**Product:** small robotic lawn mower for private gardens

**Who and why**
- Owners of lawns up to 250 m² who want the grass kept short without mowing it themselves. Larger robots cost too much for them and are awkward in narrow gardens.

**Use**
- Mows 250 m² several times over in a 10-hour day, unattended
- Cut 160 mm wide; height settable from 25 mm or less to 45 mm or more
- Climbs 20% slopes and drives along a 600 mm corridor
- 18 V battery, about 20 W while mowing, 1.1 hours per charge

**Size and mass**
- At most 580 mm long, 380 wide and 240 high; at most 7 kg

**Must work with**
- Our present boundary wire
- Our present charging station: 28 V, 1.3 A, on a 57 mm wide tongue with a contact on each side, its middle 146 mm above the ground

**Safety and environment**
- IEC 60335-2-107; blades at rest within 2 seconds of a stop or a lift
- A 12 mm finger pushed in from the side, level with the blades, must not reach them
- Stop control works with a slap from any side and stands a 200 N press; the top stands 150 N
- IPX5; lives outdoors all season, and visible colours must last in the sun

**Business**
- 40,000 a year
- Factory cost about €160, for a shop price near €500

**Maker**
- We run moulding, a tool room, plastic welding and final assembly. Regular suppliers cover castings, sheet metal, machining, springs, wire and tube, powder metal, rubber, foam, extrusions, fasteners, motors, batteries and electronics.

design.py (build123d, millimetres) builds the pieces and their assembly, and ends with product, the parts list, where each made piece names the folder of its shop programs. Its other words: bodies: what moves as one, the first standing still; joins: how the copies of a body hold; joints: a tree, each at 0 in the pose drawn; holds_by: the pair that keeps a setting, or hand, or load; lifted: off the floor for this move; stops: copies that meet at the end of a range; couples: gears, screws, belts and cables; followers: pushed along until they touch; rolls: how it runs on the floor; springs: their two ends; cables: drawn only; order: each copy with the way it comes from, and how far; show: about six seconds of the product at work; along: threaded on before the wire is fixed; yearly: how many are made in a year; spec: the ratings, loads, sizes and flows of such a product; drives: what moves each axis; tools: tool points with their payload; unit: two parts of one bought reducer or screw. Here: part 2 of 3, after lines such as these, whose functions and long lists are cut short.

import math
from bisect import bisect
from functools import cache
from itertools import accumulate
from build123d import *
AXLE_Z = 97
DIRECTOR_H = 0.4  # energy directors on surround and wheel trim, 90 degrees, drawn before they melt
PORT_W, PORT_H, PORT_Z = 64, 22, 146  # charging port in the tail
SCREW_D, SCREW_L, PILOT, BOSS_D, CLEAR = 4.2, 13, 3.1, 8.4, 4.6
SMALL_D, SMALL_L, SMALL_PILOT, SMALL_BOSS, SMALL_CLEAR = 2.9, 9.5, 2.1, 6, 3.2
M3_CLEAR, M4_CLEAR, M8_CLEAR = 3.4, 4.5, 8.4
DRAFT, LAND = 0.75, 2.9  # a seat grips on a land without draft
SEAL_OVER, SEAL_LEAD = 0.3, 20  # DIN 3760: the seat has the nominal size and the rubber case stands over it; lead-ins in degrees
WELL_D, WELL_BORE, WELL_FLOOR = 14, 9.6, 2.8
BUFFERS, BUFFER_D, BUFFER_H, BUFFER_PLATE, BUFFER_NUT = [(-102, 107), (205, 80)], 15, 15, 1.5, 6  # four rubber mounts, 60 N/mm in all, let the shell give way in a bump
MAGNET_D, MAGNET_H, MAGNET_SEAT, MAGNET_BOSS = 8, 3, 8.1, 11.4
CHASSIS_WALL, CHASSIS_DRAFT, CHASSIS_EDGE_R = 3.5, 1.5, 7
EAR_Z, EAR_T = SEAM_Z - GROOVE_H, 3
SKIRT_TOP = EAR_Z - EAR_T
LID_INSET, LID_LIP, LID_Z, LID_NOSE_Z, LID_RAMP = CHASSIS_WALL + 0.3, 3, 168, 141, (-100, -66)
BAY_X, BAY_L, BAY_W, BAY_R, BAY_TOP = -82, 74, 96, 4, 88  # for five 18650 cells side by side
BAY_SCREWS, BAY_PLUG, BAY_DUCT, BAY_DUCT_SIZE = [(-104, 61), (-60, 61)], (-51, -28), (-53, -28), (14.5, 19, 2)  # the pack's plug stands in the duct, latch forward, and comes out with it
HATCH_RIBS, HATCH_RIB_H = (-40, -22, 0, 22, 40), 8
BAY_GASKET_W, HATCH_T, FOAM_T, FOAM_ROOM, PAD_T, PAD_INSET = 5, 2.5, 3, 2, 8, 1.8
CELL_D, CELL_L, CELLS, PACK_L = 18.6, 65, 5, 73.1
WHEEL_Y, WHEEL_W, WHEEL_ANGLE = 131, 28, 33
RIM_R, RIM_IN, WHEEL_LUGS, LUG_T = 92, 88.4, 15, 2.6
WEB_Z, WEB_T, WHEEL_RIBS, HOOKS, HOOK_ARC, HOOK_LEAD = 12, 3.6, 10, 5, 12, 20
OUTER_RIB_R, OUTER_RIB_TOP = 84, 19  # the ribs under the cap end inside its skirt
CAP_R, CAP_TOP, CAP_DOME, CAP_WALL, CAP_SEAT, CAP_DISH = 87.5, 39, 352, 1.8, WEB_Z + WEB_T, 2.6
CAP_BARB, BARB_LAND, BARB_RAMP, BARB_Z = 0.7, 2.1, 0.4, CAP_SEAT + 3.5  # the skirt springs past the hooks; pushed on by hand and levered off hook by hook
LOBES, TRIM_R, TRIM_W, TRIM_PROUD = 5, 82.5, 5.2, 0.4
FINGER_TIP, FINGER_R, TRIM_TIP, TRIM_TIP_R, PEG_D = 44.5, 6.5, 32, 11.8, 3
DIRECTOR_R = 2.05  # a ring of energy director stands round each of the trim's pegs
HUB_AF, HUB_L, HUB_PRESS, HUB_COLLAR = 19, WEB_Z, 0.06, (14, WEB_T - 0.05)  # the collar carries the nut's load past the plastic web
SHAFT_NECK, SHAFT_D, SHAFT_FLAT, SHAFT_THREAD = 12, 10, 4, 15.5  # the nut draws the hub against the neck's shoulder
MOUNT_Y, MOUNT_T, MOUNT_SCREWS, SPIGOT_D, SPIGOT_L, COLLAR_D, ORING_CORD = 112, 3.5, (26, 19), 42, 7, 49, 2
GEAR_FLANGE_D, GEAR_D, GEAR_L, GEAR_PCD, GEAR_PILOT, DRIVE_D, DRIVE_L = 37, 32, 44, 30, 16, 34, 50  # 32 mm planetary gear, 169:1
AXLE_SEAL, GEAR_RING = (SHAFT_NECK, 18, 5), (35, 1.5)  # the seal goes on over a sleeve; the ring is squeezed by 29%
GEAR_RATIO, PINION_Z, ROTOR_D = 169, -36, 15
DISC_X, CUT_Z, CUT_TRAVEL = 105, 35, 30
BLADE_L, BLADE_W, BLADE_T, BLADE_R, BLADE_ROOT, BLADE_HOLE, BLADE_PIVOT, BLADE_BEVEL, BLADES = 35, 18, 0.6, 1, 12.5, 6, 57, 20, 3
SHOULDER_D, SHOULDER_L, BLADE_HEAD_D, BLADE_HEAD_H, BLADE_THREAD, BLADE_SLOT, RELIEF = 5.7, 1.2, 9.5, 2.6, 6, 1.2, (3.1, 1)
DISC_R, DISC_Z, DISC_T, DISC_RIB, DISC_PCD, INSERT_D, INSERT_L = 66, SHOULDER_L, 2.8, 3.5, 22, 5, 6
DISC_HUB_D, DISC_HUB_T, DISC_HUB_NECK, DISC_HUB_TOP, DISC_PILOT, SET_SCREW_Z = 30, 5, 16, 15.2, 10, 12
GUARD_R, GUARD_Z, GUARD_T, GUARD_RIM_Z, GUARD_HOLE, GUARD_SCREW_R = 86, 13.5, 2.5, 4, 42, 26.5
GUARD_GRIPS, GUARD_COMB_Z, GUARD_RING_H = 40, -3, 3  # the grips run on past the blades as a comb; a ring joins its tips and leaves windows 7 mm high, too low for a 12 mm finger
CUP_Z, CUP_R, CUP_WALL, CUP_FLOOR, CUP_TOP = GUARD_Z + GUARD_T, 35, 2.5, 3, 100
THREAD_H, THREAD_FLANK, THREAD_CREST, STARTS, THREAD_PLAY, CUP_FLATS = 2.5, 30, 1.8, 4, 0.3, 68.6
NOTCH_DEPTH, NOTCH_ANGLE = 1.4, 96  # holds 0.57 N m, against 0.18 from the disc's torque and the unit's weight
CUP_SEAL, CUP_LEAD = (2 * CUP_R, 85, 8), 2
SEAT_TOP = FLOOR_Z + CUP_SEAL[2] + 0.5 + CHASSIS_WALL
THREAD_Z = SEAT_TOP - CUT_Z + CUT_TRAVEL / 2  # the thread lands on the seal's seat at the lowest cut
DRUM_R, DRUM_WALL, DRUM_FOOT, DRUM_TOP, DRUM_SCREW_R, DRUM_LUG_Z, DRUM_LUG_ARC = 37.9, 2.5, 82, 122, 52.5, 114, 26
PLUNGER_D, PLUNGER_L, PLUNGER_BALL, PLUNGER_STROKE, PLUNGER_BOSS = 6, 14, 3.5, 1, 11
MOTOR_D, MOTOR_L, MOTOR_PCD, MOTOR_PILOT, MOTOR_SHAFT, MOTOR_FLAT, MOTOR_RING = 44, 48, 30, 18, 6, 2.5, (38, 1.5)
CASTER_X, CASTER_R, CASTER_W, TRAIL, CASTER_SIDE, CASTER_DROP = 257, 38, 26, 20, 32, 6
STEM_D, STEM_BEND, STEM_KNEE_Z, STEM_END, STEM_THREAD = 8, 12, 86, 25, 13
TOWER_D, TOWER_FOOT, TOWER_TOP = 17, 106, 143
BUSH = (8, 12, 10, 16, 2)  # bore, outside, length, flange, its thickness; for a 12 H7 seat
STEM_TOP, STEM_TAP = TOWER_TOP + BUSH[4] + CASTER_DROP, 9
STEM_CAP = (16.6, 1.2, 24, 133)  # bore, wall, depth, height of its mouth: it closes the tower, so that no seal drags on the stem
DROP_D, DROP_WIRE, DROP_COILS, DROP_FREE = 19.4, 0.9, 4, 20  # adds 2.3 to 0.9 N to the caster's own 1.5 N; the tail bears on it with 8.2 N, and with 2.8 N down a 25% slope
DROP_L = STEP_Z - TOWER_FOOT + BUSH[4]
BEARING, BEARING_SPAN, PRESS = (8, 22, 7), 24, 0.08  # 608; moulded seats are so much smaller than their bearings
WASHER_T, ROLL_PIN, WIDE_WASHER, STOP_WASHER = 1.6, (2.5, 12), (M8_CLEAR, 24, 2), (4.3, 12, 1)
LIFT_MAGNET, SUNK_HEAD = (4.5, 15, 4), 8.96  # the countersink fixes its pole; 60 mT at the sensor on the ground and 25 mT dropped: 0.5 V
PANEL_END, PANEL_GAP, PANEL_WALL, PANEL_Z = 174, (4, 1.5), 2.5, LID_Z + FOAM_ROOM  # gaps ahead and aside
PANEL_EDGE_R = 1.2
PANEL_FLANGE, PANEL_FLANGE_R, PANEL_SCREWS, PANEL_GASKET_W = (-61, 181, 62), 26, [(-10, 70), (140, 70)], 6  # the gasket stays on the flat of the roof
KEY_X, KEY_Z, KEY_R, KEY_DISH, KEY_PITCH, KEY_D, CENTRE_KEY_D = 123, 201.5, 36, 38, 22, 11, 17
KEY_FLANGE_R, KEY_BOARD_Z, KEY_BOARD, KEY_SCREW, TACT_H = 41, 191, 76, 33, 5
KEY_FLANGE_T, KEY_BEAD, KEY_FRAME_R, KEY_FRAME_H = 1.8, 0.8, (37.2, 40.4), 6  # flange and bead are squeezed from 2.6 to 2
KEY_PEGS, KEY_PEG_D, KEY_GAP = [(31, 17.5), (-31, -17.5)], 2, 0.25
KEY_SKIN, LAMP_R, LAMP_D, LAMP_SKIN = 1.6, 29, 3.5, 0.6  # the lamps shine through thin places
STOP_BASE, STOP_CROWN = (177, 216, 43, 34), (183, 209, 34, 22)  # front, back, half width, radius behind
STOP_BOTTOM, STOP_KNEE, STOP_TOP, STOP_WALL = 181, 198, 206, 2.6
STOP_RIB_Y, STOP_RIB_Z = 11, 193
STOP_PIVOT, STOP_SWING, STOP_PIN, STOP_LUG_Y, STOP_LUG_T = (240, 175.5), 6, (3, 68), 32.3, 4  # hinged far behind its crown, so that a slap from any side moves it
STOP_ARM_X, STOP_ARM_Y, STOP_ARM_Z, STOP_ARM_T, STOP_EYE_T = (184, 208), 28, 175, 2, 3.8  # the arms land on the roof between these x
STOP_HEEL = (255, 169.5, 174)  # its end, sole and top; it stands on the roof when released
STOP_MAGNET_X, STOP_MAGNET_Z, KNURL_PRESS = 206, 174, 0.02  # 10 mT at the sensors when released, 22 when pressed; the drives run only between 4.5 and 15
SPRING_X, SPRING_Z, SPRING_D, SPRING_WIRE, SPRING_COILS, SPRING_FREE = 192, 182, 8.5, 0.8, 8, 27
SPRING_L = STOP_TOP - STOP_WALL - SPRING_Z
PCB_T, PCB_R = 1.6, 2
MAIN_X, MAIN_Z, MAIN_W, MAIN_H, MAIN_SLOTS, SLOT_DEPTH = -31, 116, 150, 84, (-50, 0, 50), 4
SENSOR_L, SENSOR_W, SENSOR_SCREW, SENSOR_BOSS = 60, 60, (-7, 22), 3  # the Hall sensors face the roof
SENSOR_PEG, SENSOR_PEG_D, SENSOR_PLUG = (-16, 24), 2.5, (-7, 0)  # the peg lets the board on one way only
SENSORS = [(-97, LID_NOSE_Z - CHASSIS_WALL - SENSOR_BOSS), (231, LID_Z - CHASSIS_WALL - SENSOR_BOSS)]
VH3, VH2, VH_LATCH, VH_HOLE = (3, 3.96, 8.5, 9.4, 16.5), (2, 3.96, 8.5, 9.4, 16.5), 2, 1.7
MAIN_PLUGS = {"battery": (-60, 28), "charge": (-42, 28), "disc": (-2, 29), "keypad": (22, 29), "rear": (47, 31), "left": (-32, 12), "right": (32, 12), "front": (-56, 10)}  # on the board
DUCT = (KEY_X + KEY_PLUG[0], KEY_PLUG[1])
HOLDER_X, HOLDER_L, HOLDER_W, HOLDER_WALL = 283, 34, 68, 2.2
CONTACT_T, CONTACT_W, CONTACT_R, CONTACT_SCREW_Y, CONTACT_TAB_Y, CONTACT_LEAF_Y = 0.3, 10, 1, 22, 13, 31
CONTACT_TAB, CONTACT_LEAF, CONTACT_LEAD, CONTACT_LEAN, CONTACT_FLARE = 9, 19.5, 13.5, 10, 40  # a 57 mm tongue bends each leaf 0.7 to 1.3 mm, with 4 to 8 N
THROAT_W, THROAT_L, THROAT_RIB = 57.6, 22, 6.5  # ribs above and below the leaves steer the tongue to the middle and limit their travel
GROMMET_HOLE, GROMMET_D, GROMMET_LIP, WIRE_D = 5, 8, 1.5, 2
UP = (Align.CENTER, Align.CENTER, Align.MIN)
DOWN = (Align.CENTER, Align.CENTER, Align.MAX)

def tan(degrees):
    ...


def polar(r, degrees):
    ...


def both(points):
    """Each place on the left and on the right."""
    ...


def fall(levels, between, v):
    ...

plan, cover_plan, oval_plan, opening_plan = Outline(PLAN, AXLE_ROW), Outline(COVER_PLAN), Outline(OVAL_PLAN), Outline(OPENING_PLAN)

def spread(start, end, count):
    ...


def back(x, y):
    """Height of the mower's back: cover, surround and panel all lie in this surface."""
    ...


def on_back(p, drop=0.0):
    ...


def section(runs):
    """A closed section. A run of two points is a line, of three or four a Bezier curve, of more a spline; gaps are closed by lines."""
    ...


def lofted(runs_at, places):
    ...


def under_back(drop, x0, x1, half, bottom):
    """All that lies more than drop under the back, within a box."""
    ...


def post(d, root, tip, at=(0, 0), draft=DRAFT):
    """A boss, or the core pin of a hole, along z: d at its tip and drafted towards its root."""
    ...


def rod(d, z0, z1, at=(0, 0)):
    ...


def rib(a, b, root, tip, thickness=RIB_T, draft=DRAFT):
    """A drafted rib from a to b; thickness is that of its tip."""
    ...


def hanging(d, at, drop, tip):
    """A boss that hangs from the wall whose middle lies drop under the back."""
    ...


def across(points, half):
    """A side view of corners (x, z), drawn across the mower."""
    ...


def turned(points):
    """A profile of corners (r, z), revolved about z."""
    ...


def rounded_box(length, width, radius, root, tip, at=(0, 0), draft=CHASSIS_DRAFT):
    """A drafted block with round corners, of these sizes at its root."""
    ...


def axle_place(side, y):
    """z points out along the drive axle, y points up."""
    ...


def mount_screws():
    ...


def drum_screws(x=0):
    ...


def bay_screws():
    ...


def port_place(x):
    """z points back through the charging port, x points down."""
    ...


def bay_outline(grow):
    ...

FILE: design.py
def make_battery_cover():
    """z = 0 is the underside of the chassis."""
    inner, screws = -FOAM_ROOM, [(x - BAY_X, y) for x, y in bay_screws()]
    with BuildPart() as cover:
        with BuildSketch(Plane.XY.offset(inner - HATCH_T)):
            add(bay_outline(BAY_GASKET_W + 4))
            with Locations(screws):
                Circle(5.5)
        extrude(amount=HATCH_T)
        with BuildSketch(Plane.XY.offset(inner)):  # a rim and four pads bear on the chassis
            add(bay_outline(BAY_GASKET_W + 4))
            with Locations(screws):
                Circle(5.5)
            add(bay_outline(BAY_GASKET_W + 2), mode=Mode.SUBTRACT)
        extrude(amount=FOAM_ROOM)
        with BuildSketch(Plane.XY.offset(inner)):  # the spigot finds the bay
            add(bay_outline(0.2))
            add(bay_outline(-1.6), mode=Mode.SUBTRACT)
        extrude(amount=FOAM_ROOM + 1)
        add([rib(*both([(x, BAY_W / 2 + BAY_GASKET_W)]), inner - 1, inner - HATCH_T - HATCH_RIB_H) for x in HATCH_RIBS])  # keep the gasket squeezed between the screws
        add([rod(CLEAR, inner - HATCH_T, 0, p) for p in screws], mode=Mode.SUBTRACT)
    return cover.part


def make_battery_gasket():
    with BuildPart() as gasket:
        with BuildSketch():
            add(bay_outline(BAY_GASKET_W + 1))
            add(bay_outline(1), mode=Mode.SUBTRACT)
        extrude(amount=FOAM_T)
    return gasket.part


def make_battery_pad():
    with BuildPart() as pad:
        extrude(bay_outline(-PAD_INSET), amount=PAD_T)
    return pad.part


def make_battery():
    """Five 18650 cells in shrink sleeve, with their protection board across one end; z = 0 is the cells' middle."""
    pitch = CELL_D - 0.2
    with BuildPart() as pack:
        with BuildSketch(Plane.YZ.offset(-PACK_L / 2)):
            with GridLocations(pitch, 0, CELLS, 1):
                Circle(CELL_D / 2)
            Rectangle(pitch * (CELLS - 1), CELL_D - 5)
        extrude(amount=CELL_L)
        with BuildSketch(Plane.YZ.offset(CELL_L - PACK_L / 2)):
            SlotOverall(pitch * CELLS + 1.6, CELL_D)
        extrude(amount=PACK_L - CELL_L)
    return pack.part


# ================================================================ drive wheels; z points outward
def make_motor_mount():
    seal_d, seal_w = AXLE_SEAL[1:]
    with BuildPart() as mount:
        with BuildSketch():
            RectangleRounded(2 * MOUNT_SCREWS[0] + 11, 2 * MOUNT_SCREWS[1] + 11, 5.5)
        extrude(amount=MOUNT_T, taper=DRAFT)
        add(turned([(GEAR_FLANGE_D / 2 + 0.05, 0), (SPIGOT_D / 2, 0), (SPIGOT_D / 2 - 0.1, 0.8 - SPIGOT_L), (SPIGOT_D / 2 - 0.6, -SPIGOT_L), (GEAR_FLANGE_D / 2 + 0.6, -SPIGOT_L), (GEAR_FLANGE_D / 2 + 0.15, 0.8 - SPIGOT_L)]))
        add(post(seal_d + 4.4, MOUNT_T, MOUNT_T + seal_w + 1))
        add([rib(polar(seal_d / 2 + 1, a), polar(r, a), MOUNT_T - 1, MOUNT_T + 4) for a, r in ((0, 29), (90, 22), (180, 29), (270, 22))])
        add([rod(GEAR_PILOT + 0.1, 0, MOUNT_T), turned([(0, MOUNT_T), (seal_d / 2, MOUNT_T), (seal_d / 2, MOUNT_T + seal_w), (seal_d / 2 + tan(SEAL_LEAD), MOUNT_T + seal_w + 1), (0, MOUNT_T + seal_w + 1)])], mode=Mode.SUBTRACT)
        add([rod(CLEAR, 0, MOUNT_T, p) for p in mount_screws()] + [rod(M3_CLEAR, 0, MOUNT_T, p) for p in gear_screws()], mode=Mode.SUBTRACT)
    return mount.part


def gear_screws():
    return [polar(GEAR_PCD / 2, a) for a in range(45, 360, 90)]


def make_gearbox():
    """Planetary gear with the mower's flange; its own ball and needle bearings carry the wheel."""
    (ring, cord), shaft = GEAR_RING, SHAFT_NECK / 2 + 0.05
    with BuildPart() as gearbox:
        add(turned([(shaft, 2.5), (GEAR_PILOT / 2, 2.5), (GEAR_PILOT / 2, 0), (ring / 2 - 0.3, 0), (ring / 2, -0.3), (ring / 2, -1.35 * cord), (GEAR_FLANGE_D / 2, -1.35 * cord), (GEAR_FLANGE_D / 2, -9),
                    (GEAR_D / 2, -11), (GEAR_D / 2, -GEAR_L), (3.05, -GEAR_L), (3.05, PINION_Z - 0.1), (12.5, PINION_Z - 0.1), (12.5, -14.9), (shaft, -14.9)]))
        add([rod(3, -7, 0, p) for p in gear_screws()], mode=Mode.SUBTRACT)
    return gearbox.part


def make_wheel_motor():
    with BuildPart() as motor:
        with Locations((0, 0, -GEAR_L)):
            Cylinder(DRIVE_D / 2, DRIVE_L - 8, align=DOWN)
            chamfer(motor.edges().filter_by(GeomType.CIRCLE), 0.8)
            Cylinder(DRIVE_D / 2 - 1.5, DRIVE_L, align=DOWN)  # cap over the Hall sensors
        add([rod(4.1, -GEAR_L, 3 - GEAR_L - DRIVE_L), rod(ROTOR_D + 1, -GEAR_L - 5.9, 11.9 - GEAR_L - DRIVE_L)], mode=Mode.SUBTRACT)
    return motor.part


def make_wheel_rotor():
    """Shaft, magnet and sun pinion."""
    with BuildPart() as rotor:
        add([rod(4, PINION_Z - 1, 3.1 - GEAR_L - DRIVE_L), rod(ROTOR_D, -GEAR_L - 6, 12 - GEAR_L - DRIVE_L), rod(6, PINION_Z - 0.5, 1 - GEAR_L)])
    return rotor.part


def shaft_section(play=0.0):
    with BuildSketch() as flat:
        Circle(SHAFT_D / 2 + play)
        with Locations((SHAFT_FLAT + play, 0)):
            Rectangle(SHAFT_D, 2 * SHAFT_D, align=(Align.MIN, Align.CENTER), mode=Mode.SUBTRACT)
    return flat.face()


def make_wheel_shaft():
    hub = WHEEL_Y - MOUNT_Y
    with BuildPart() as shaft:
        add(rod(24, PINION_Z, -15))  # planet carriers
        add(turned([(0, -15), (SHAFT_NECK / 2, -15), (SHAFT_NECK / 2, hub - 0.3 / tan(SEAL_LEAD)), (SHAFT_NECK / 2 - 0.3, hub), (0, hub)]))
        extrude(shaft_section().moved(Location((0, 0, hub))), amount=HUB_L - 0.3, dir=(0, 0, 1))
        chamfer(shaft.edges().group_by(Axis.Z)[-1], 0.7)
        add(rod(7.96, hub + HUB_L - 1.5, hub + HUB_L + 2))
        add(rod(8, hub + HUB_L + 2, hub + HUB_L + SHAFT_THREAD))
        chamfer(shaft.edges().sort_by(Axis.Z)[-1], 0.8)
    return shaft.part


def make_wheel_hub():
    with BuildPart() as hub:
        with BuildSketch() as outline:
            RegularPolygon(HUB_AF / 2, 6, major_radius=False)
            fillet(outline.vertices(), 1.5)
        extrude(amount=HUB_L)
        add(rod(HUB_COLLAR[0], HUB_L, HUB_L + HUB_COLLAR[1]))
        extrude(shaft_section(0.03), amount=HUB_L + HUB_COLLAR[1], dir=(0, 0, 1), mode=Mode.SUBTRACT)
    return hub.part


def hook_angles():
    return [(k + 0.25) * 360 / HOOKS for k in range(HOOKS)]


def hook_windows():
    """The mould forms each hook's ledge through a window in the web."""
    corners = lambda r, z, arc: [Vector(*polar(r, a * arc), z) for a in (-0.5, 0, 0.5)]
    def level(z):
        grow = (BARB_Z - z) * tan(DRAFT)
        outer, inner = corners(RIM_IN + 0.05 + grow, z, HOOK_ARC + 0.4 + 2 * grow), corners(RIM_IN - 2 - 4 * grow, z, HOOK_ARC + 0.4 + 2 * grow)
        return Wire([Edge.make_three_point_arc(*outer), Edge.make_line(outer[2], inner[2]), Edge.make_three_point_arc(*inner[::-1]), Edge.make_line(inner[0], outer[0])])

    window = Solid.make_loft([level(-1), level(BARB_Z + 0.05)], ruled=True)
    return [window.rotate(Axis.Z, a) for a in hook_angles()]


def make_drive_wheel():
    middle, catch, bore = WEB_Z + WEB_T / 2, CAP_R + 0.1, (HUB_COLLAR[0] - HUB_PRESS) / 2
    with BuildPart() as wheel:
        with BuildSketch(Plane.XZ) as profile:
            Polygon((bore, WEB_Z), (RIM_IN, WEB_Z), (RIM_IN + 0.2, 0), (RIM_R - 0.25, 0), (RIM_R, middle), (RIM_R - 0.25, WHEEL_W), (RIM_IN + 0.1, WHEEL_W),
                    (RIM_IN - 0.1, WEB_Z + WEB_T), (bore, WEB_Z + WEB_T), align=None)
            fillet([profile.vertices().sort_by_distance((RIM_R, z, 0))[0] for z in (0, WHEEL_W)], 2.2)
        revolve(axis=Axis.Z)
        lead_in = (RIM_IN + 1 - catch) / tan(HOOK_LEAD)
        hook = Face(Wire.make_polygon([(catch, 0, BARB_Z), (RIM_IN + 1, 0, BARB_Z), (RIM_IN + 1, 0, BARB_Z + 1 + lead_in), (catch, 0, BARB_Z + 1)]))
        add([Solid.revolve(hook, HOOK_ARC, Axis.Z).rotate(Axis.Z, a - HOOK_ARC / 2) for a in hook_angles()])
        add(hook_windows(), mode=Mode.SUBTRACT)
        add([rib(polar(RIM_R - 1, k * 180 / WHEEL_LUGS), polar(AXLE_Z - 0.15, k * 180 / WHEEL_LUGS), *((middle + 0.4, 3) if k % 2 else (middle - 0.4, WHEEL_W - 3)), LUG_T)
             for k in range(2 * WHEEL_LUGS)])  # two staggered rows of lugs
        with BuildSketch(Plane.XY.offset(WEB_Z)):
            RegularPolygon(HUB_AF / 2 + 3.4, 6, major_radius=False)
        extrude(amount=1 - WEB_Z, taper=DRAFT)
        add([rib(polar(start, a), polar(end, a), middle, tip, 2.2) for a in range(0, 360, 360 // WHEEL_RIBS)
             for start, end, tip in ((HUB_AF / 2 + 2, RIM_IN + 1, 2), (16, OUTER_RIB_R, OUTER_RIB_TOP))])
        for z, over in ((1, 1.2), (2, 0.1), (WEB_Z - LAND, -HUB_PRESS), (WEB_Z, -HUB_PRESS)):  # lead-in, draft and the land that grips the hub
            with BuildSketch(Plane.XY.offset(z)):
                RegularPolygon((HUB_AF + over) / 2, 6, major_radius=False)
        loft(ruled=True, mode=Mode.SUBTRACT)
    return wheel.part


def lobes(radius, tip, tip_r, corner):
    """The five-lobed outline: a circle with five fingers reaching in to tip."""
    with BuildSketch() as outline:
        Circle(radius)
        with PolarLocations(0, LOBES):
            with Locations((tip + tip_r, 0)):
                Circle(tip_r, mode=Mode.SUBTRACT)
                Polygon(*(polar(tip_r, 92),), polar(tip_r, -92), (60, -tip_r - 2.1), (60, tip_r + 2.1), align=None, mode=Mode.SUBTRACT)
        fillet([v for v in outline.vertices() if abs(math.hypot(v.X, v.Y) - radius) < 0.01], corner)
    return Solid.extrude(outline.face(), (0, 0, 2 * CAP_TOP))


def dome(drop):
    """All that lies more than drop under the cap's face."""
    with BuildPart() as solid:
        with BuildSketch(Plane.XZ):
            with Locations((0, CAP_TOP - drop - CAP_DOME)):
                Circle(CAP_DOME)
            Rectangle(CAP_R + 8, 2 * CAP_TOP, align=(Align.MIN, Align.MIN), mode=Mode.INTERSECT)
        revolve(axis=Axis.Z)
    return solid.solid()


def trim_outline(grow=0.0):
    return lobes(TRIM_R + grow, FINGER_TIP + grow, FINGER_R - grow, 6 + grow)


def cap_body(wall):
    """The cap's face with its sunken middle; with wall, the room behind it."""
    return dome(wall).cut(trim_outline(0.3 + wall * 0.8).cut(dome(CAP_DISH + wall)))


def pegs():
    return [polar(r, a + k * 360 / LOBES) for k in range(LOBES) for r, a in (((TRIM_TIP + FINGER_TIP) / 2, 0), (TRIM_R - TRIM_W / 2, 180 / LOBES))]


def make_wheel_cap():
    inside = CAP_R - CAP_WALL
    with BuildPart() as cap:
        add(turned([(0, CAP_SEAT), (CAP_R - 0.2, CAP_SEAT), (CAP_R + CAP_BARB, BARB_Z - BARB_LAND), (CAP_R + CAP_BARB, BARB_Z - BARB_RAMP), (CAP_R, BARB_Z), (CAP_R - 0.3, CAP_TOP + 1), (0, CAP_TOP + 1)]))
        add(cap_body(0), mode=Mode.INTERSECT)
        add(cap_body(CAP_WALL) & post(2 * inside - 0.6, CAP_SEAT - 1, CAP_TOP + 1), mode=Mode.SUBTRACT)
        add([rod(PEG_D + 0.1, CAP_SEAT, CAP_TOP, p) for p in pegs()], mode=Mode.SUBTRACT)
    return cap.part


def make_wheel_trim():
    back, flank = CAP_DISH - DIRECTOR_H, DIRECTOR_H + 0.05
    director = turned([(DIRECTOR_R - flank, 0.05), (DIRECTOR_R, -DIRECTOR_H), (DIRECTOR_R + flank, 0.05)])
    with BuildPart() as trim:
        add(trim_outline())
        add([lobes(TRIM_R - TRIM_W, TRIM_TIP, TRIM_TIP_R, 1.5), dome(back).rotate(Axis.Z, 90 / LOBES)], mode=Mode.SUBTRACT)
        add(dome(-TRIM_PROUD), mode=Mode.INTERSECT)
        for p in pegs():
            radial = Vector(*p, math.sqrt(CAP_DOME ** 2 - p[0] ** 2 - p[1] ** 2))
            root = radial + (0, 0, CAP_TOP - back - CAP_DOME)
            add([post(PEG_D, root.Z + 1, root.Z - DIRECTOR_H - CAP_WALL, p), director.moved(Plane(root, z_dir=radial).location)])
    return trim.part


# ================================================================ cutting unit; z = 0 is the plane of the blades
def helical(corners, start, arc):
    """A section (r, z) swept along the height thread, from the angle start at which it is given."""
    path = Edge.make_helix(CUT_TRAVEL, CUT_TRAVEL * arc / 360, CUP_R)
    return Solid.sweep(Face(Wire.make_polygon([(r, 0, z) for r, z in corners])), path, is_frenet=True).rotate(Axis.Z, start)


def thread_half(r):
    """Half the thickness of the cup's thread at a radius."""
    return THREAD_CREST / 2 + (CUP_R + THREAD_H - r) * tan(THREAD_FLANK)


def guard_screws():
    return [polar(GUARD_SCREW_R, a) for a in (90, 210, 330)]


def motor_screws():
    return [polar(MOTOR_PCD / 2, a) for a in (30, 150, 270)]


def cup_body(wall):
    """The room in the cup; wall is the thickness at its mouth."""
    return post(2 * (CUP_R - wall) - 1.6, CUP_TOP, CUP_Z + CUP_FLOOR * wall / CUP_WALL, draft=0.55)


def make_motor_cup():
    """Screws up and down in the drum; notches across its thread click at every 7.5 mm of height."""
    crest, pitch = CUP_R + THREAD_H, CUT_TRAVEL / STARTS
    with BuildPart() as thread:
        add(post(2 * CUP_R - 0.3, THREAD_Z, CUP_TOP, draft=0.1))
        for k in range(-6, 3):  # ribs of half a turn, between the flats on which the mould parts
            z = DRUM_LUG_Z - CUT_Z + (k + 0.5) * pitch + CUT_TRAVEL * 2 / 360
            corners = [(r, z + side * thread_half(r)) for r, side in ((CUP_R - 1, -1), (crest, -1), (crest, 1), (CUP_R - 1, 1))]
            add([helical(corners, start, 176) for start in (2, 182)])
        with Locations((0, 0, THREAD_Z)):
            Box(CUP_FLATS, 2 * crest + 2, CUP_TOP - THREAD_Z, align=UP, mode=Mode.INTERSECT)
        with BuildSketch():
            with PolarLocations(crest - NOTCH_DEPTH, STARTS, 45):
                Polygon((0, 0), (2, -2 * tan(NOTCH_ANGLE / 2)), (2, 2 * tan(NOTCH_ANGLE / 2)), align=None)
        extrude(amount=CUP_TOP, mode=Mode.SUBTRACT)
    with BuildPart() as cup:
        add(turned([(0, CUP_Z), (CUP_R - CUP_LEAD, CUP_Z), (CUP_R, CUP_Z + CUP_LEAD / tan(SEAL_LEAD)), (CUP_R, THREAD_Z), (0, THREAD_Z)]))  # the seal's track is turned, 70 h11
        add(thread.part)
        add(cup_body(CUP_WALL), mode=Mode.SUBTRACT)
        add([post(SMALL_BOSS, CUP_Z + 1, CUP_Z + SMALL_L, p) for p in guard_screws()])
        add([post(SMALL_PILOT, CUP_Z, CUP_Z + SMALL_L - 1.6, p) for p in guard_screws()], mode=Mode.SUBTRACT)
        add([rod(MOTOR_PILOT + 0.1, CUP_Z, CUP_Z + 5), *(rod(M3_CLEAR, CUP_Z, CUP_Z + 5, p) for p in motor_screws())], mode=Mode.SUBTRACT)
        with BuildSketch(Plane.XY.offset(CUP_Z + CUP_FLOOR)):  # groove for the motor's O-ring
            Circle(MOTOR_RING[0] / 2 + 1.35 * MOTOR_RING[1])
            Circle(MOTOR_RING[0] / 2, mode=Mode.SUBTRACT)
        extrude(amount=-0.8 * MOTOR_RING[1], mode=Mode.SUBTRACT)
    return cup.part


def make_drum():
    """In the chassis' heights. Four lugs run between the cup's thread ribs."""
    outside, z = DRUM_R + DRUM_WALL, DRUM_LUG_Z - CUT_TRAVEL * DRUM_LUG_ARC / 720
    tip, root = CUP_R + THREAD_PLAY, DRUM_R + 1
    lug = [(r, z + side * (CUT_TRAVEL / STARTS / 2 - thread_half(r) - THREAD_PLAY)) for r, side in ((tip, -1), (root, -1), (root, 1), (tip, 1))]
    with BuildPart() as drum:
        add(turned([(DRUM_R + 0.4, SEAT_TOP + 1), (outside + 0.1, SEAT_TOP + 1), (outside + 0.5, SEAT_TOP + 1.6), (outside + 0.62, DRUM_FOOT + EAR_T / 2), (outside, DRUM_TOP), (DRUM_R + 0.15, DRUM_TOP), (DRUM_R, DRUM_LUG_Z)]))
        with BuildSketch(Plane.XY.offset(DRUM_FOOT)):
            with PolarLocations(DRUM_SCREW_R - 8, 4, 45):
                SlotCenterToCenter(16, 11)
            Circle(outside - 1, mode=Mode.SUBTRACT)
        extrude(amount=EAR_T)
        add([helical(lug, a - DRUM_LUG_ARC / 2, DRUM_LUG_ARC) for a in range(45, 360, 90)])
        with Locations(plunger_place()):
            add(post(PLUNGER_BOSS, -1.5, 1 - PLUNGER_L))
            add(rod(PLUNGER_D, 2, -PLUNGER_L), mode=Mode.SUBTRACT)
        add([rod(CLEAR, DRUM_FOOT, DRUM_FOOT + EAR_T, p) for p in drum_screws()], mode=Mode.SUBTRACT)
    return drum.part


def plunger_place():
    """z points at the cup."""
    return Location((0, CUP_R + THREAD_H + 0.15, DRUM_LUG_Z), (90, 0, 0))


def make_plunger_body():
    with BuildPart() as body:
        Cylinder(PLUNGER_D / 2, PLUNGER_L, align=DOWN)
        chamfer(body.edges().filter_by(GeomType.CIRCLE), 0.5)
        add([rod(PLUNGER_BALL - 0.1, 0, -0.2), rod(PLUNGER_BALL + 0.1, -0.2, -8.5)], mode=Mode.SUBTRACT)
        with Locations((0, 0, -PLUNGER_L)):
            Box(PLUNGER_D, 1, 2.4, mode=Mode.SUBTRACT)
    return body.part


def make_plunger_ball():
    with BuildPart() as ball:
        Sphere(PLUNGER_BALL / 2)
    return ball.part


def make_disc_motor():
    """z = 0 is its flange face."""
    r, bore = MOTOR_D / 2, MOTOR_SHAFT / 2 + 0.05
    with BuildPart() as motor:
        add(turned([(bore, -2), (MOTOR_PILOT / 2, -2), (MOTOR_PILOT / 2, 0), (r, 0), (r, MOTOR_L - 6), (r - 2, MOTOR_L - 4), (10, MOTOR_L - 4), (9, MOTOR_L), (0, MOTOR_L), (0, MOTOR_L - 1.9), (bore, MOTOR_L - 1.9),
                    (bore, MOTOR_L - 9), (10.5, MOTOR_L - 9), (10.5, 7), (bore, 7)]))
        add([rod(3, 0, 6.5, p) for p in motor_screws()], mode=Mode.SUBTRACT)
    return motor.part

def make_disc_rotor():
    with BuildPart() as rotor:
        add(rod(MOTOR_SHAFT - 0.02, DISC_Z + 1.2 - CUP_Z - CUP_FLOOR, MOTOR_L - 2))
        chamfer(rotor.edges().sort_by(Axis.Z)[0], 0.5)
        with Locations((MOTOR_FLAT + 1, 0, SET_SCREW_Z - CUP_Z - CUP_FLOOR)):
            Box(2, MOTOR_SHAFT, 4.4, mode=Mode.SUBTRACT)
        add(rod(20, 7.1, MOTOR_L - 9.1))
    return rotor.part


def guard_body(wall):
    top = CUP_Z - wall
    return turned([(0, GUARD_RIM_Z - wall), (GUARD_R - wall, GUARD_RIM_Z - wall), (GUARD_R - wall - 0.3, GUARD_RIM_Z + 3 - wall / 3), (GUARD_R - 10 - wall / 3, top), (0, top)])


def make_blade_guard():
    """With the mower switched off, the user turns it by its ribs to set the height."""
    grips = range(0, 360, 360 // GUARD_GRIPS)
    with BuildPart() as guard:
        add(guard_body(0))
        add([rib(polar(GUARD_R - 8, a), polar(GUARD_R + 2, a), GUARD_RIM_Z, GUARD_Z - 1, 2) for a in grips])
        add([guard_body(GUARD_T), rod(GUARD_HOLE, GUARD_Z, CUP_Z), *(rod(SMALL_CLEAR, GUARD_Z, CUP_Z, p) for p in guard_screws())], mode=Mode.SUBTRACT)
        add([rib(polar(GUARD_R - 2, a), polar(GUARD_R + 1, a), GUARD_RIM_Z, GUARD_COMB_Z - 1, 2) for a in grips])
        # outside the rim the comb leaves the mould upwards, so its windows need no slides
        add([rib(polar(GUARD_R + 0.6, a), polar(GUARD_R + 2, a), GUARD_COMB_Z - 2, GUARD_RIM_Z, 2.3) for a in grips])
        low = GUARD_COMB_Z - GUARD_RING_H
        add(turned([(GUARD_R + 0.3, GUARD_COMB_Z), (GUARD_R + 2.2, GUARD_COMB_Z), (GUARD_R + 2.25, low), (GUARD_R + 0.4, low)]))
    return guard.part


def disc_screws():
    return [polar(DISC_PCD / 2, a) for a in range(60, 360, 120)]


def blade_pivots():
    return [polar(BLADE_PIVOT, k * 360 / BLADES) for k in range(BLADES)]


HUB_PROFILE = [(DISC_PILOT / 2 - 0.45, DISC_Z + 0.4), (DISC_PILOT / 2 - 0.05, DISC_Z + 0.8), (DISC_PILOT / 2 - 0.05, DISC_Z + DISC_T), (DISC_HUB_D / 2, DISC_Z + DISC_T),
               (DISC_HUB_D / 2, DISC_Z + DISC_T + DISC_HUB_T), (DISC_HUB_NECK / 2, DISC_Z + DISC_T + DISC_HUB_T), (DISC_HUB_NECK / 2, DISC_HUB_TOP - 0.5), (DISC_HUB_NECK / 2 - 0.5, DISC_HUB_TOP)]


def make_disc_hub():
    with BuildPart() as hub:
        add(turned([(MOTOR_SHAFT / 2, HUB_PROFILE[0][1]), *HUB_PROFILE, (MOTOR_SHAFT / 2 + 0.4, DISC_HUB_TOP), (MOTOR_SHAFT / 2, DISC_HUB_TOP - 0.4)]))
        add([rod(4, 0, DISC_HUB_TOP, p) for p in disc_screws()], mode=Mode.SUBTRACT)
        with Locations(Location((0, 0, SET_SCREW_Z), (0, 90, 0))):
            Cylinder(2, DISC_HUB_NECK, align=UP, mode=Mode.SUBTRACT)
    return hub.part


def make_disc():
    top = DISC_Z + DISC_T
    with BuildPart() as disc:
        add(turned([(DISC_PILOT / 2, DISC_Z), (DISC_R, DISC_Z), (DISC_R - 0.2, top + DISC_RIB), (DISC_R - 2.2, top + DISC_RIB), (DISC_R - 2.3, top), (DISC_PILOT / 2, top)]))
        add([rib(polar(DISC_HUB_D / 2 + 2, a), polar(DISC_R - 1.5, a), top - 1, top + DISC_RIB - 0.5) for a in range(0, 360, 40)])
        add([post(INSERT_D + 5, top - 1, DISC_Z + INSERT_L + 2.6, p) for p in blade_pivots()])
        add([rod(INSERT_D, DISC_Z, DISC_Z + INSERT_L + 1, p) for p in blade_pivots()] + [rod(M4_CLEAR, DISC_Z, top, p) for p in disc_screws()], mode=Mode.SUBTRACT)
    return disc.part


def make_blade():
    """About its pivot; both long edges are ground, as the disc runs either way."""
    land = BLADE_T / tan(BLADE_BEVEL)
    with BuildPart() as blade:
        with BuildSketch():
            with Locations((BLADE_L / 2 - BLADE_ROOT, 0)):
                RectangleRounded(BLADE_L, BLADE_W, BLADE_R)
            Circle(BLADE_HOLE / 2, mode=Mode.SUBTRACT)
        extrude(amount=BLADE_T)
        with BuildSketch(Plane.YZ):
            Polygon((-BLADE_W / 2, 0), (BLADE_W / 2, 0), (BLADE_W / 2 - land, BLADE_T), (land - BLADE_W / 2, BLADE_T), align=None)
        extrude(amount=BLADE_L, both=True, mode=Mode.INTERSECT)
    return blade.part


BLADE_HEAD_PROFILE = [(SHOULDER_D / 2, 0), (SHOULDER_D / 2, -SHOULDER_L), (BLADE_HEAD_D / 2, -SHOULDER_L), (BLADE_HEAD_D / 2, 1 - SHOULDER_L - BLADE_HEAD_H),
                      (BLADE_HEAD_D / 2 - 1.5, -SHOULDER_L - BLADE_HEAD_H), (0, -SHOULDER_L - BLADE_HEAD_H)]


def make_blade_screw():
    """z = 0 is the shoulder that seats on the insert."""
    with BuildPart() as screw:
        add(turned([(0, BLADE_THREAD), (1.6, BLADE_THREAD), (2, BLADE_THREAD - 0.4), (2, RELIEF[1]), (RELIEF[0] / 2, RELIEF[1]), (RELIEF[0] / 2, 0), *BLADE_HEAD_PROFILE]))
        with Locations((0, 0, -SHOULDER_L - BLADE_HEAD_H)):
            Box(2 * BLADE_HEAD_D, BLADE_SLOT, 2 * BLADE_SLOT, mode=Mode.SUBTRACT)
    return screw.part


# ================================================================ caster; about the swivel axis, in the chassis' heights
STEM_CORNERS = [(0, 0, STEM_TOP), (0, 0, STEM_KNEE_Z), (TRAIL, CASTER_SIDE, STEM_KNEE_Z), (TRAIL, CASTER_SIDE, CASTER_R), (TRAIL, -STEM_END, CASTER_R)]
STEM_PIN_Z = TOWER_FOOT - BUSH[4] - WIDE_WASHER[2] - ROLL_PIN[0] / 2
AXLE_PIN_Y = BEARING_SPAN / 2 + WASHER_T + ROLL_PIN[0] / 2


def make_caster_stem():
    with BuildPart() as stem:
        with BuildLine() as path:
            FilletPolyline(*STEM_CORNERS, radius=STEM_BEND)
        with BuildSketch(Plane.XY.offset(STEM_TOP)):
            Circle(STEM_D / 2)
        sweep(path=path.wire())
        with Locations(Location((0, 0, STEM_PIN_Z), (0, 90, 0)), Location((TRAIL, AXLE_PIN_Y, CASTER_R), (0, 90, 0))):
            Cylinder(ROLL_PIN[0] / 2, 2 * STEM_D, mode=Mode.SUBTRACT)
        floor = STEM_TOP - STEM_TAP
        add(turned([(0, STEM_TOP), (2, STEM_TOP), (2, floor), (1.65, floor), (1.65, floor - 1.5), (0, floor - 2.5)]), mode=Mode.SUBTRACT)  # M4, for the magnet
    return stem.part


def make_caster_spring():
    return make_ring(DROP_D - 2 * DROP_WIRE, DROP_D, DROP_L)


def make_lift_magnet():
    bore, outside, height = LIFT_MAGNET
    with BuildPart() as magnet:
        add(turned([(bore / 2, 0), (outside / 2, 0), (outside / 2, height), (SUNK_HEAD / 2, height), (bore / 2, height - (SUNK_HEAD - bore) / 2)]))
    return magnet.part


def make_stem_cap():
    bore, wall, depth, _ = STEM_CAP
    with BuildPart() as cap:
        Cylinder(bore / 2 + wall, depth + wall, align=UP)
        fillet(cap.edges().sort_by(Axis.Z)[-1], wall)
        Cylinder(bore / 2, depth, align=UP, mode=Mode.SUBTRACT)
    return cap.part


def make_caster_wheel():
    half, seat, hub = CASTER_W / 2, (BEARING[1] - PRESS) / 2, BEARING[1] / 2 + 2.6
    shoulder = BEARING_SPAN / 2 - BEARING[2]
    with BuildPart() as wheel:
        with BuildSketch(Plane.XZ):
            with BuildLine():
                ThreePointArc((CASTER_R - 2, -half), (CASTER_R, 0), (CASTER_R - 2, half))
                for s in (-1, 1):
                    Polyline((CASTER_R - 2, s * half), (CASTER_R - 4, s * half), (CASTER_R - 4.2, s * 1.5), (hub + 0.2, s * 1.5), (hub, s * (half - 1)), (seat + 0.5, s * (half - 1)), (seat, s * (half - 1.5)),
                             (seat, s * shoulder), (seat - 1, s * shoulder), (seat - 1.2, 0))
            make_face()
        revolve(axis=Axis.Z)
        add([rib(polar(hub - 1, a), polar(CASTER_R - 3.5, a), 0, s * (half - 3), 1.6) for a in range(0, 360, 60) for s in (-1, 1)])
    return wheel.part


# ================================================================ panel, keypad, stop button
def panel_body(wall):
    """The black panel as a solid; with wall, the room under it."""
    def level(z):
        lean, end = (z - KEY_Z + 4) * tan(1), opening_plan.where(PANEL_END + 12)
        return [[opening_plan.at(u, fall(PANEL_GAP, (0, 0.2), abs(u)) + wall + lean, z) for u in spread(-end, end, 40)]]

    with BuildPart() as body:
        add(Solid.make_loft([section(level(z)) for z in (PANEL_Z - wall, STOP_TOP + 10)], ruled=True))
        add(under_back(wall, -70, 200, 70, LID_Z - 10), mode=Mode.INTERSECT)
        add(across([(PANEL_END - wall + 0.7, LID_Z - 10), (PANEL_END - wall - 0.3, STOP_TOP + 12), (250, STOP_TOP + 12), (250, LID_Z - 10)], 80), mode=Mode.SUBTRACT)
        add(turned([(0, KEY_Z - wall), (KEY_R + 1 + wall * 2, KEY_Z - wall), (KEY_R + 1 + wall * 2 + KEY_DISH * 0.6, KEY_Z - wall + 8), (0, KEY_Z - wall + 8)]).moved(Location((KEY_X, 0))), mode=Mode.SUBTRACT)
    return body.solid()


def flange_sizes(grow):
    """Length, width, corner radius and middle of the panel's flange."""
    front, rear, half = PANEL_FLANGE
    return rear - front + 2 * grow, 2 * (half + grow), PANEL_FLANGE_R + grow, (front + rear) / 2


def panel_flange(grow=0.0):
    *sizes, middle = flange_sizes(grow)
    with BuildSketch() as outline:
        with Locations((middle, 0)):
            RectangleRounded(*sizes)
    return outline.face()


def key_screws(x=0):
    return [(x + i * KEY_SCREW, k * KEY_SCREW) for i in (-1, 1) for k in (-1, 1)]


def keys():
    return [(0, 0), *(polar(KEY_PITCH, a) for a in range(0, 360, 90))]


def lamps():
    return [polar(LAMP_R, a) for a in (180, 90, 0, 270)]


def panel_edge():
    """What the rounding takes off the panel's upper edge."""
    def runs(u):
        at = lambda inset, drop: on_back(opening_plan.at(u, fall(PANEL_GAP, (0, 0.2), abs(u)) + inset), drop)
        return [[at(PANEL_EDGE_R + 0.6, -0.2), at(0.3, 0), at(-0.4, PANEL_EDGE_R + 0.4)], [at(-1, PANEL_EDGE_R + 0.4), at(-1, -1)]]

    end = opening_plan.where(PANEL_END + 6)
    return lofted(runs, spread(-end, end, 48))


def make_panel():
    with BuildPart() as panel:
        add(panel_body(0))
        add(panel_edge(), mode=Mode.SUBTRACT)
        with BuildSketch(Plane.XY.offset(PANEL_Z)):
            add(panel_flange())
            with Locations([(px, py - math.copysign(4, py)) for px, py in both(PANEL_SCREWS)]):
                SlotCenterToCenter(8, 11, rotation=90)
        extrude(amount=PANEL_WALL)
        add([rod(BOSS_D, LID_Z, PANEL_Z, p) for p in both(PANEL_SCREWS)])  # feet that limit the gasket's squeeze
        add(panel_body(PANEL_WALL), mode=Mode.SUBTRACT)
        add([hanging(SMALL_BOSS, p, PANEL_WALL / 2, KEY_BOARD_Z) for p in key_screws(KEY_X)])
        add([post(SMALL_PILOT, KEY_BOARD_Z, min(back(*p) - 1.9, KEY_Z), p) for p in key_screws(KEY_X)], mode=Mode.SUBTRACT)
        add([rod(2 * KEY_R + 0.4, KEY_BOARD_Z, KEY_Z + 1, (KEY_X, 0)), *(rod(CLEAR, LID_Z, PANEL_Z + PANEL_WALL, p) for p in both(PANEL_SCREWS))], mode=Mode.SUBTRACT)
    return panel.part


def make_panel_gasket():
    with BuildPart() as gasket:
        with BuildSketch():
            add(panel_flange(-0.5))
            add(panel_flange(-0.5 - PANEL_GASKET_W), mode=Mode.SUBTRACT)
        extrude(amount=FOAM_T)
    return gasket.part


def make_keypad():
    """z = 0 is its face. The flange lies on the frame, which presses its bead against the panel."""
    board, r = KEY_BOARD_Z - KEY_Z, sum(KEY_FRAME_R) / 2
    low, high = board + KEY_FRAME_H, board + KEY_FRAME_H + KEY_FLANGE_T
    seal = [(r - 0.9, high), (r - 0.25, high + KEY_BEAD), (r + 0.25, high + KEY_BEAD), (r + 0.9, high)]
    with BuildPart() as keypad:
        add(turned([(0, 0), (KEY_R, 0), (KEY_R, high), *seal, (KEY_FLANGE_R, high), (KEY_FLANGE_R, low), (KEY_R + 1, low), (KEY_R + 0.9, board), (KEY_R - 1.6, board), (KEY_R - 1.8, -KEY_SKIN), (0, -KEY_SKIN)]))
        add([post(LAMP_D, -KEY_SKIN, -LAMP_SKIN, p) for p in lamps()], mode=Mode.SUBTRACT)
        with BuildSketch() as bead:  # four-lobed bead round the keys
            for reach, mode in ((0, Mode.ADD), (1.8, Mode.SUBTRACT)):
                with BuildLine():
                    Spline([polar(KEY_PITCH + 4.6 - reach + 4.4 * math.cos(math.radians(4 * a)), a) for a in range(0, 360, 10)], periodic=True)
                make_face(mode=mode)
        extrude(amount=0.6)
        for k, p in enumerate(keys()):
            r = (KEY_D if k else CENTRE_KEY_D) / 2
            add([turned([(0, 0), (r, 0), (r - 1, 0.4 if k else 0.9), (0, 0.4 if k else 0.9)]).moved(Location(p)), post(3.6, -1, board + TACT_H + KEY_GAP, p)])
        add([rod(KEY_PEG_D, board + 1, board - PCB_T, p) for p in KEY_PEGS])
    return keypad.part


def make_keypad_frame():
    """Stands on the keypad board, round the keypad's skirt"""
    (inside, outside), draft = KEY_FRAME_R, KEY_FRAME_H * tan(1)
    with BuildPart() as frame:
        add(turned([(inside, 0), (outside, 0), (outside - draft, KEY_FRAME_H), (inside + 0.4, KEY_FRAME_H), (inside + draft, KEY_FRAME_H - 0.4)]))
    return frame.part


def stop_outline(sizes, z, inset):
    front, rear, half, radius = sizes
    with BuildSketch(Plane.XY.offset(z)) as outline:
        with Locations(((front + rear) / 2, 0)):
            Rectangle(rear - front - 2 * inset, 2 * (half - inset))
        fillet(outline.vertices().group_by(Axis.X)[-1], radius - inset)
        fillet(outline.vertices().group_by(Axis.X)[0], 3.5 - inset)
    return outline.sketch.wire()


def stop_body(wall):
    """The stop button as a solid; with wall, the room in it."""
    with BuildPart() as body:
        levels = [(STOP_BASE, STOP_BOTTOM - wall, wall), (STOP_BASE, STOP_KNEE - wall / 3, wall + 0.3), (STOP_CROWN, STOP_TOP - wall, wall / 2)]
        add(Solid.make_loft([stop_outline(*level) for level in levels], ruled=True))
        if not wall:
            fillet(body.edges().group_by(Axis.Z)[-1], 3)
    return body.solid()


def heel_relief(drop=0.0):
    """All that lies above the sloping back of the stop button's heels."""
    (heel, _, top), start = STOP_HEEL, STOP_PIVOT[0] + 4
    return across([(start, STOP_BOTTOM + 1), (start, STOP_BOTTOM - drop), (heel + 1, top - drop), (heel + 60, top - drop), (heel + 60, STOP_BOTTOM + 1)], 100)


def make_stop_button():
    seat, neck, eye = (STOP_MAGNET_X, 0), STOP_ARM_X[1] + 1, STOP_PIVOT[0] - 6
    haunch = Plane((neck, 0, STOP_ARM_Z - 0.2), z_dir=(STOP_ARM_Z - STOP_HEEL[1], 0, eye - 8 - neck))  # the arms deepen towards the pin
    with BuildPart() as button:
        add(stop_body(0))
        add(across([(seat[0], STOP_BOTTOM - 2), (eye, STOP_BOTTOM - 2), (eye, STOP_BOTTOM), (seat[0], STOP_BOTTOM)], STOP_ARM_Y))  # web between the arms
        add(stop_body(STOP_WALL), mode=Mode.SUBTRACT)
        for y in (-STOP_ARM_Y, STOP_ARM_Y):
            arm = rib((STOP_BASE[0], y), (eye + 1, y), STOP_TOP, STOP_ARM_Z, STOP_ARM_T, 0.55)
            add([arm & stop_body(STOP_WALL / 2), arm & across([(STOP_ARM_X[0], LID_Z), (eye + 2, LID_Z), (eye + 2, STOP_BOTTOM), (STOP_ARM_X[0] - 2, STOP_BOTTOM)], STOP_BASE[2])])
            add(rib((neck, y), (STOP_HEEL[0], y), STOP_BOTTOM, STOP_HEEL[1], STOP_EYE_T).cut(heel_relief()).split(haunch))
        add([post(MAGNET_BOSS, STOP_TOP, STOP_MAGNET_Z, seat, 0.55) & stop_body(STOP_WALL / 2).fuse(rod(20, STOP_MAGNET_Z, STOP_BOTTOM, seat)), post(SPRING_D - 2 * SPRING_WIRE - 0.6, STOP_TOP - 1, STOP_TOP - STOP_WALL - 2, (SPRING_X, 0))])
        add([rib((STOP_BASE[0], y), (STOP_BASE[1], y), STOP_TOP, STOP_RIB_Z, 1.3) & stop_body(STOP_WALL / 2) for y in (-STOP_RIB_Y, STOP_RIB_Y)])
        add([rod(MAGNET_SEAT, STOP_MAGNET_Z, STOP_MAGNET_Z + MAGNET_H, seat), post(MAGNET_D - 1.4, STOP_MAGNET_Z, STOP_TOP - 4, seat, 0.55)], mode=Mode.SUBTRACT)
        with Locations(Location((STOP_PIVOT[0], 0, STOP_PIVOT[1]), (90, 0, 0))):
            Cylinder(STOP_PIN[0] / 2 + 0.1, 3 * STOP_BASE[2], mode=Mode.SUBTRACT)
    return button.part


def make_stop_spring():
    return make_ring(SPRING_D - 2 * SPRING_WIRE, SPRING_D, SPRING_L)


def make_stop_pin():
    with BuildPart() as pin:
        Cylinder(STOP_PIN[0] / 2, STOP_PIN[1], align=UP)
        chamfer(pin.edges().filter_by(GeomType.CIRCLE), 0.6)
    return pin.part


# ================================================================ boards and charging contacts
def board(length, width, *drillings):
    """A bare board; each drilling is a diameter and its places."""
    with BuildPart() as pcb:
        with BuildSketch():
            RectangleRounded(length, width, PCB_R)
        extrude(amount=PCB_T)
        for d, places in drillings:
            with Locations(places):
                Hole(d / 2)
    return pcb.part


def make_main_board():
    pins = lambda name, ways, pitch: [(MAIN_PLUGS[name][0] + (k - (ways - 1) / 2) * pitch, MAIN_PLUGS[name][1]) for k in range(ways)]
    return board(MAIN_W, MAIN_H, (VH_HOLE, pins("battery", *VH3[:2]) + pins("charge", *VH2[:2])))


def make_keypad_board():
    return board(KEY_BOARD, KEY_BOARD, (SMALL_CLEAR, key_screws()), (KEY_PEG_D + 0.2, KEY_PEGS))


def make_sensor_board():
    return board(SENSOR_L, SENSOR_W, (SMALL_CLEAR, both([SENSOR_SCREW])), (SENSOR_PEG_D + 0.3, [SENSOR_PEG]))


def make_socket(kind):
    ways, pitch, width, height, _ = kind
    with BuildPart() as socket:
        Box((ways + 1) * pitch, width, height, align=UP)
        with Locations((0, 0, 1.5)):
            Box((ways + 1) * pitch - 1.6, width - 1.6, height, align=UP, mode=Mode.SUBTRACT)
            with Locations((pitch / 2, width / 2)):
                Box(1.4, 2, height, align=UP, mode=Mode.SUBTRACT)  # keyway
    return socket.part


def make_plug(kind):
    ways, pitch, width, height, mated = kind
    with BuildPart() as plug:
        with Locations((0, 0, 1.5)):
            Box((ways + 1) * pitch - 1.7, width - 1.7, mated - 1.5, align=UP)
            with Locations((pitch / 2, width / 2 - 0.6)):
                Box(1.2, 1, mated - 1.5, align=UP)
        if kind in (VH3, VH2):  # the latch reaches down outside the socket's wall
            with BuildSketch(Plane.YZ):
                outer, wall = width / 2 + VH_LATCH, width / 2 + 0.1
                Polygon((0, height + 1), (wall, height + 1), (wall, height - 5), (outer, height - 4), (outer, mated), (outer - 1, mated), (outer - 1, height + 3), (0, height + 3), align=None)
            extrude(amount=pitch * 0.7, both=True)
    return plug.part


def holder_body(wall):
    """About the port's axis; z = 0 is its back."""
    grow = 2 * (HOLDER_WALL - wall) + 0.8
    return rounded_box(PORT_H + grow, HOLDER_W + grow, 4 + HOLDER_WALL - wall, HOLDER_L, wall, draft=1)


def make_contact_holder():
    with BuildPart() as holder:
        add(holder_body(0))
        add([holder_body(HOLDER_WALL), *(rod(CLEAR, 0, HOLDER_WALL, p) for p in both([(0, CONTACT_SCREW_Y)]))], mode=Mode.SUBTRACT)
        with Locations(both([(0, CONTACT_TAB_Y + 0.5)])):
            Box(CONTACT_W + 0.4, 3.4, 2 * HOLDER_WALL, mode=Mode.SUBTRACT)
        for side in (-1, 1):
            funnel = Plane((0, side * THROAT_W / 2, THROAT_L), z_dir=(0, side * (HOLDER_L - THROAT_L), THROAT_W / 2 - HOLDER_W / 2 - 0.8))
            add([rib((x, side * THROAT_W / 2), (x, side * (HOLDER_W / 2 + 1)), HOLDER_WALL - 1, HOLDER_L, 1.4, 0.5).translate((0, side * (HOLDER_L - THROAT_L) * tan(0.5), 0)).split(funnel) for x in (-THROAT_RIB, THROAT_RIB)])
    return holder.part


def make_contact():
    """Foot on z = 0 about its screw, tab below. The leaf bows in to meet the station's tongue, and its tip presses on the holder's wall."""
    tab, leaf, middle = CONTACT_TAB_Y - CONTACT_SCREW_Y, CONTACT_LEAF_Y - CONTACT_SCREW_Y, CONTACT_T / 2
    nose = Vector(leaf, middle) + Vector(polar(CONTACT_LEAF, 90 + CONTACT_LEAN))
    with BuildPart() as contact:
        with BuildSketch(Plane.YZ):
            with BuildLine() as line:
                FilletPolyline((tab, -CONTACT_TAB), (tab, middle), (leaf, middle), nose, nose + Vector(polar(CONTACT_LEAD, 90 + CONTACT_LEAN - CONTACT_FLARE)), radius=CONTACT_R + middle)
            trace(line_width=CONTACT_T)
        extrude(amount=CONTACT_W / 2, both=True)
        add(rod(CLEAR, -1, 1), mode=Mode.SUBTRACT)
    return contact.part


# ================================================================ standard parts, to their catalogue sizes
def make_ring(bore, outside, height):
    with BuildPart() as ring:
        Cylinder(outside / 2, height, align=UP)
        if bore:
            Cylinder(bore / 2, height, align=UP, mode=Mode.SUBTRACT)
    return ring.part


def make_screw(d, length, head, high, tip):
    """Pan or button head with a six-lobe socket; tip is the length of its point."""
    with BuildPart() as screw:
        add(turned([(0, -length), (d * (0.1 if tip > 1 else 0.39), -length), (d / 2, tip - length), (d / 2, 0), (head / 2, 0), (head / 2, high * 0.5), (head * 0.32, high), (0, high)]))
        with BuildSketch(Plane.XY.offset(high)):
            RegularPolygon(d * 0.36, 6)
        extrude(amount=-high * 0.6, mode=Mode.SUBTRACT)
    return screw.part


def make_flanged_screw():
    with BuildPart() as screw:
        add(make_screw(4, 8, 7.6, 2.2, 0.48))
        add(rod(9.4, 0, 0.8))
    return screw.part


def make_sunk_screw(length):
    """M4; z = 0 is the top of its head."""
    with BuildPart() as screw:
        add(turned([(0, -length), (1.55, -length), (2, 0.48 - length), (2, 2 - SUNK_HEAD / 2), (SUNK_HEAD / 2, 0), (0, 0)]))
        with BuildSketch():
            RegularPolygon(1.25, 6, major_radius=False)
        extrude(amount=-1.5, mode=Mode.SUBTRACT)
    return screw.part


def make_set_screw():
    with BuildPart() as screw:
        add(turned([(0, -5), (1.55, -5), (2, -4.52), (2, 0), (0, 0)]))
        with BuildSketch():
            RegularPolygon(1, 6, major_radius=False)
        extrude(amount=-1.95, mode=Mode.SUBTRACT)
    return screw.part


def make_nut(height, collar=0.0):
    with BuildPart() as nut:
        with BuildSketch():
            RegularPolygon(6.5, 6, major_radius=False)
        extrude(amount=height)
        add(turned([(0, 0), (6.5, 0), (7.6, 0.9), (7.6, height - 0.9), (6.5, height), (0, height)]), mode=Mode.INTERSECT)
        if collar:
            add(turned([(0, height), (6.1, height), (5.2, height + collar), (0, height + collar)]))
        add(rod(8, 0, height + collar), mode=Mode.SUBTRACT)
    return nut.part


def make_lip_seal(bore, outside, width):
    r, room = bore / 2, (outside + SEAL_OVER - bore) / 2
    with BuildPart() as seal:
        add(turned([(r + a * room, b * width) for a, b in ((0.25, 0), (0.93, 0), (1, 0.1), (1, 0.9), (0.93, 1), (0.74, 1), (0.72, 0.28), (0.4, 0.28), (0.42, 0.9), (0.25, 0.95), (0, 0.72), (0.23, 0.28))]))
    return seal.part


def make_o_ring(bore, cord):
    with BuildPart() as ring:
        Torus((bore + cord) / 2, cord / 2)
    return ring.part


def make_bush():
    """The outside as sold, the bore as it is once pressed in."""
    bore, outside, length, flange, lip = BUSH
    with BuildPart() as bush:
        add(turned([(bore / 2 + 0.03, lip), (flange / 2, lip), (flange / 2, 0), (outside / 2 + 0.03, 0), (outside / 2 + 0.03, lip + 0.8 - length), (outside / 2 - 0.3, lip - length), (bore / 2 + 0.03, lip - length)]))
    return bush.part


def make_grommet(hole, outside, bore):
    """z = 0 is the wall's outer face. With no bore it is the membrane vent."""
    with BuildPart() as grommet:
        add(turned([(bore / 2, GROMMET_LIP), (outside / 2 - 0.5, GROMMET_LIP), (outside / 2, 0), (hole / 2 + 0.25, 0), (hole / 2 + 0.25, -CHASSIS_WALL), (hole / 2 + 0.8, -CHASSIS_WALL), (hole / 2 - 0.4, -CHASSIS_WALL - 2.5), (bore / 2, -CHASSIS_WALL - 2.5)]))
    return grommet.part


def make_buffer_plate():
    with BuildPart() as plate:
        add([rod(BUFFER_D - 0.6, 0, BUFFER_PLATE), rod(6.2, 0, BUFFER_NUT + 0.8)])
        add(rod(4, 0, BUFFER_NUT), mode=Mode.SUBTRACT)
    return plate.part


def make_buffer_rubber():
    with BuildPart() as rubber:
        add(rod(BUFFER_D, BUFFER_PLATE, BUFFER_H - BUFFER_PLATE))
        add([rod(6.24, 0, BUFFER_NUT + 0.82), rod(6.24, BUFFER_H - BUFFER_NUT - 0.82, BUFFER_H)], mode=Mode.SUBTRACT)
    return rubber.part


def make_insert():
    with BuildPart() as insert:
        Cylinder(INSERT_D / 2, INSERT_L, align=DOWN)
        Cylinder(2, INSERT_L, align=DOWN, mode=Mode.SUBTRACT)
    return insert.part


# ================================================================ places
def at(p, z, down=False):
    return Location((*p, z), (180 * down, 0, 0))


SIDES = (-1, 1)  # left, right
mounts = [axle_place(side, MOUNT_Y) for side in SIDES]
shafts = [axle_place(side, MOUNT_Y) * Rot(Z=WHEEL_ANGLE) for side in SIDES]
wheels = [axle_place(side, WHEEL_Y) * Rot(Z=WHEEL_ANGLE) for side in SIDES]
drum_place, cutter, caster = Pos(DISC_X, 0, 0), Pos(DISC_X, 0, CUT_Z) * Rot(Z=45), Pos(CASTER_X, 0, 0)
blade_places = [cutter * Rot(Z=k * 360 / BLADES) * Pos(BLADE_PIVOT, 0, 0) for k in range(BLADES)]
caster_axle = caster * Location((TRAIL, 0, CASTER_R), (-90, 0, 0))
main_place = Plane((MAIN_X, 0, MAIN_Z), x_dir=(0, 1, 0), z_dir=(1, 0, 0)).location
sensor_places = [at((x, 0), z - PCB_T) for x, z in SENSORS]
key_socket, pack_socket = at(DUCT, KEY_BOARD_Z - PCB_T, down=True) * Rot(Z=90), at(BAY_PLUG, BAY_TOP) * Rot(Z=90)
on_main = {name: main_place * at(p, PCB_T) for name, p in MAIN_PLUGS.items()}
motor_sockets = [on_main[name] for name in ("left", "right", "disc")]
sensor_sockets = [on_main["front"], on_main["rear"], *(place * at(SENSOR_PLUG, 0, down=True) * Rot(Z=90) for place in sensor_places)]
shell_seats = [at(p, z, down) for z, down in ((EAR_Z + BUFFER_H + WELL_FLOOR, False), (SKIRT_TOP, True)) for p in both(BUFFERS)]
contact_places = [port_place(HOLDER_X + HOLDER_WALL) * Rot(Z=a) * Pos(0, CONTACT_SCREW_Y, 0) for a in (180, 0)]
BALL_R = CUP_R + THREAD_H - NOTCH_DEPTH + PLUNGER_BALL / 2 / math.sin(math.radians(NOTCH_ANGLE / 2))
BALL_IN = BALL_R - PLUNGER_BALL / 2 + PLUNGER_STROKE - plunger_place().position.Y  # how far the notch holds the ball back
LIFT_MAGNET_Z = STEM_TOP + STOP_WASHER[2]
BATTERY_Z = BAY_TOP - CELL_D / 2

if __name__ == "__main__":
    screw, small_screw = make_screw(SCREW_D, SCREW_L, 8, 3.49, 3.36), make_screw(SMALL_D, SMALL_L, 5.5, 2.41, 2.32)
    m3_screw, m4_screw = make_screw(3, 8, 5.6, 2.4, 0.36), make_screw(4, 8, 7.6, 2.2, 0.48)
    locknut, washer = make_nut(6.8, 2.4), make_ring(*WIDE_WASHER)
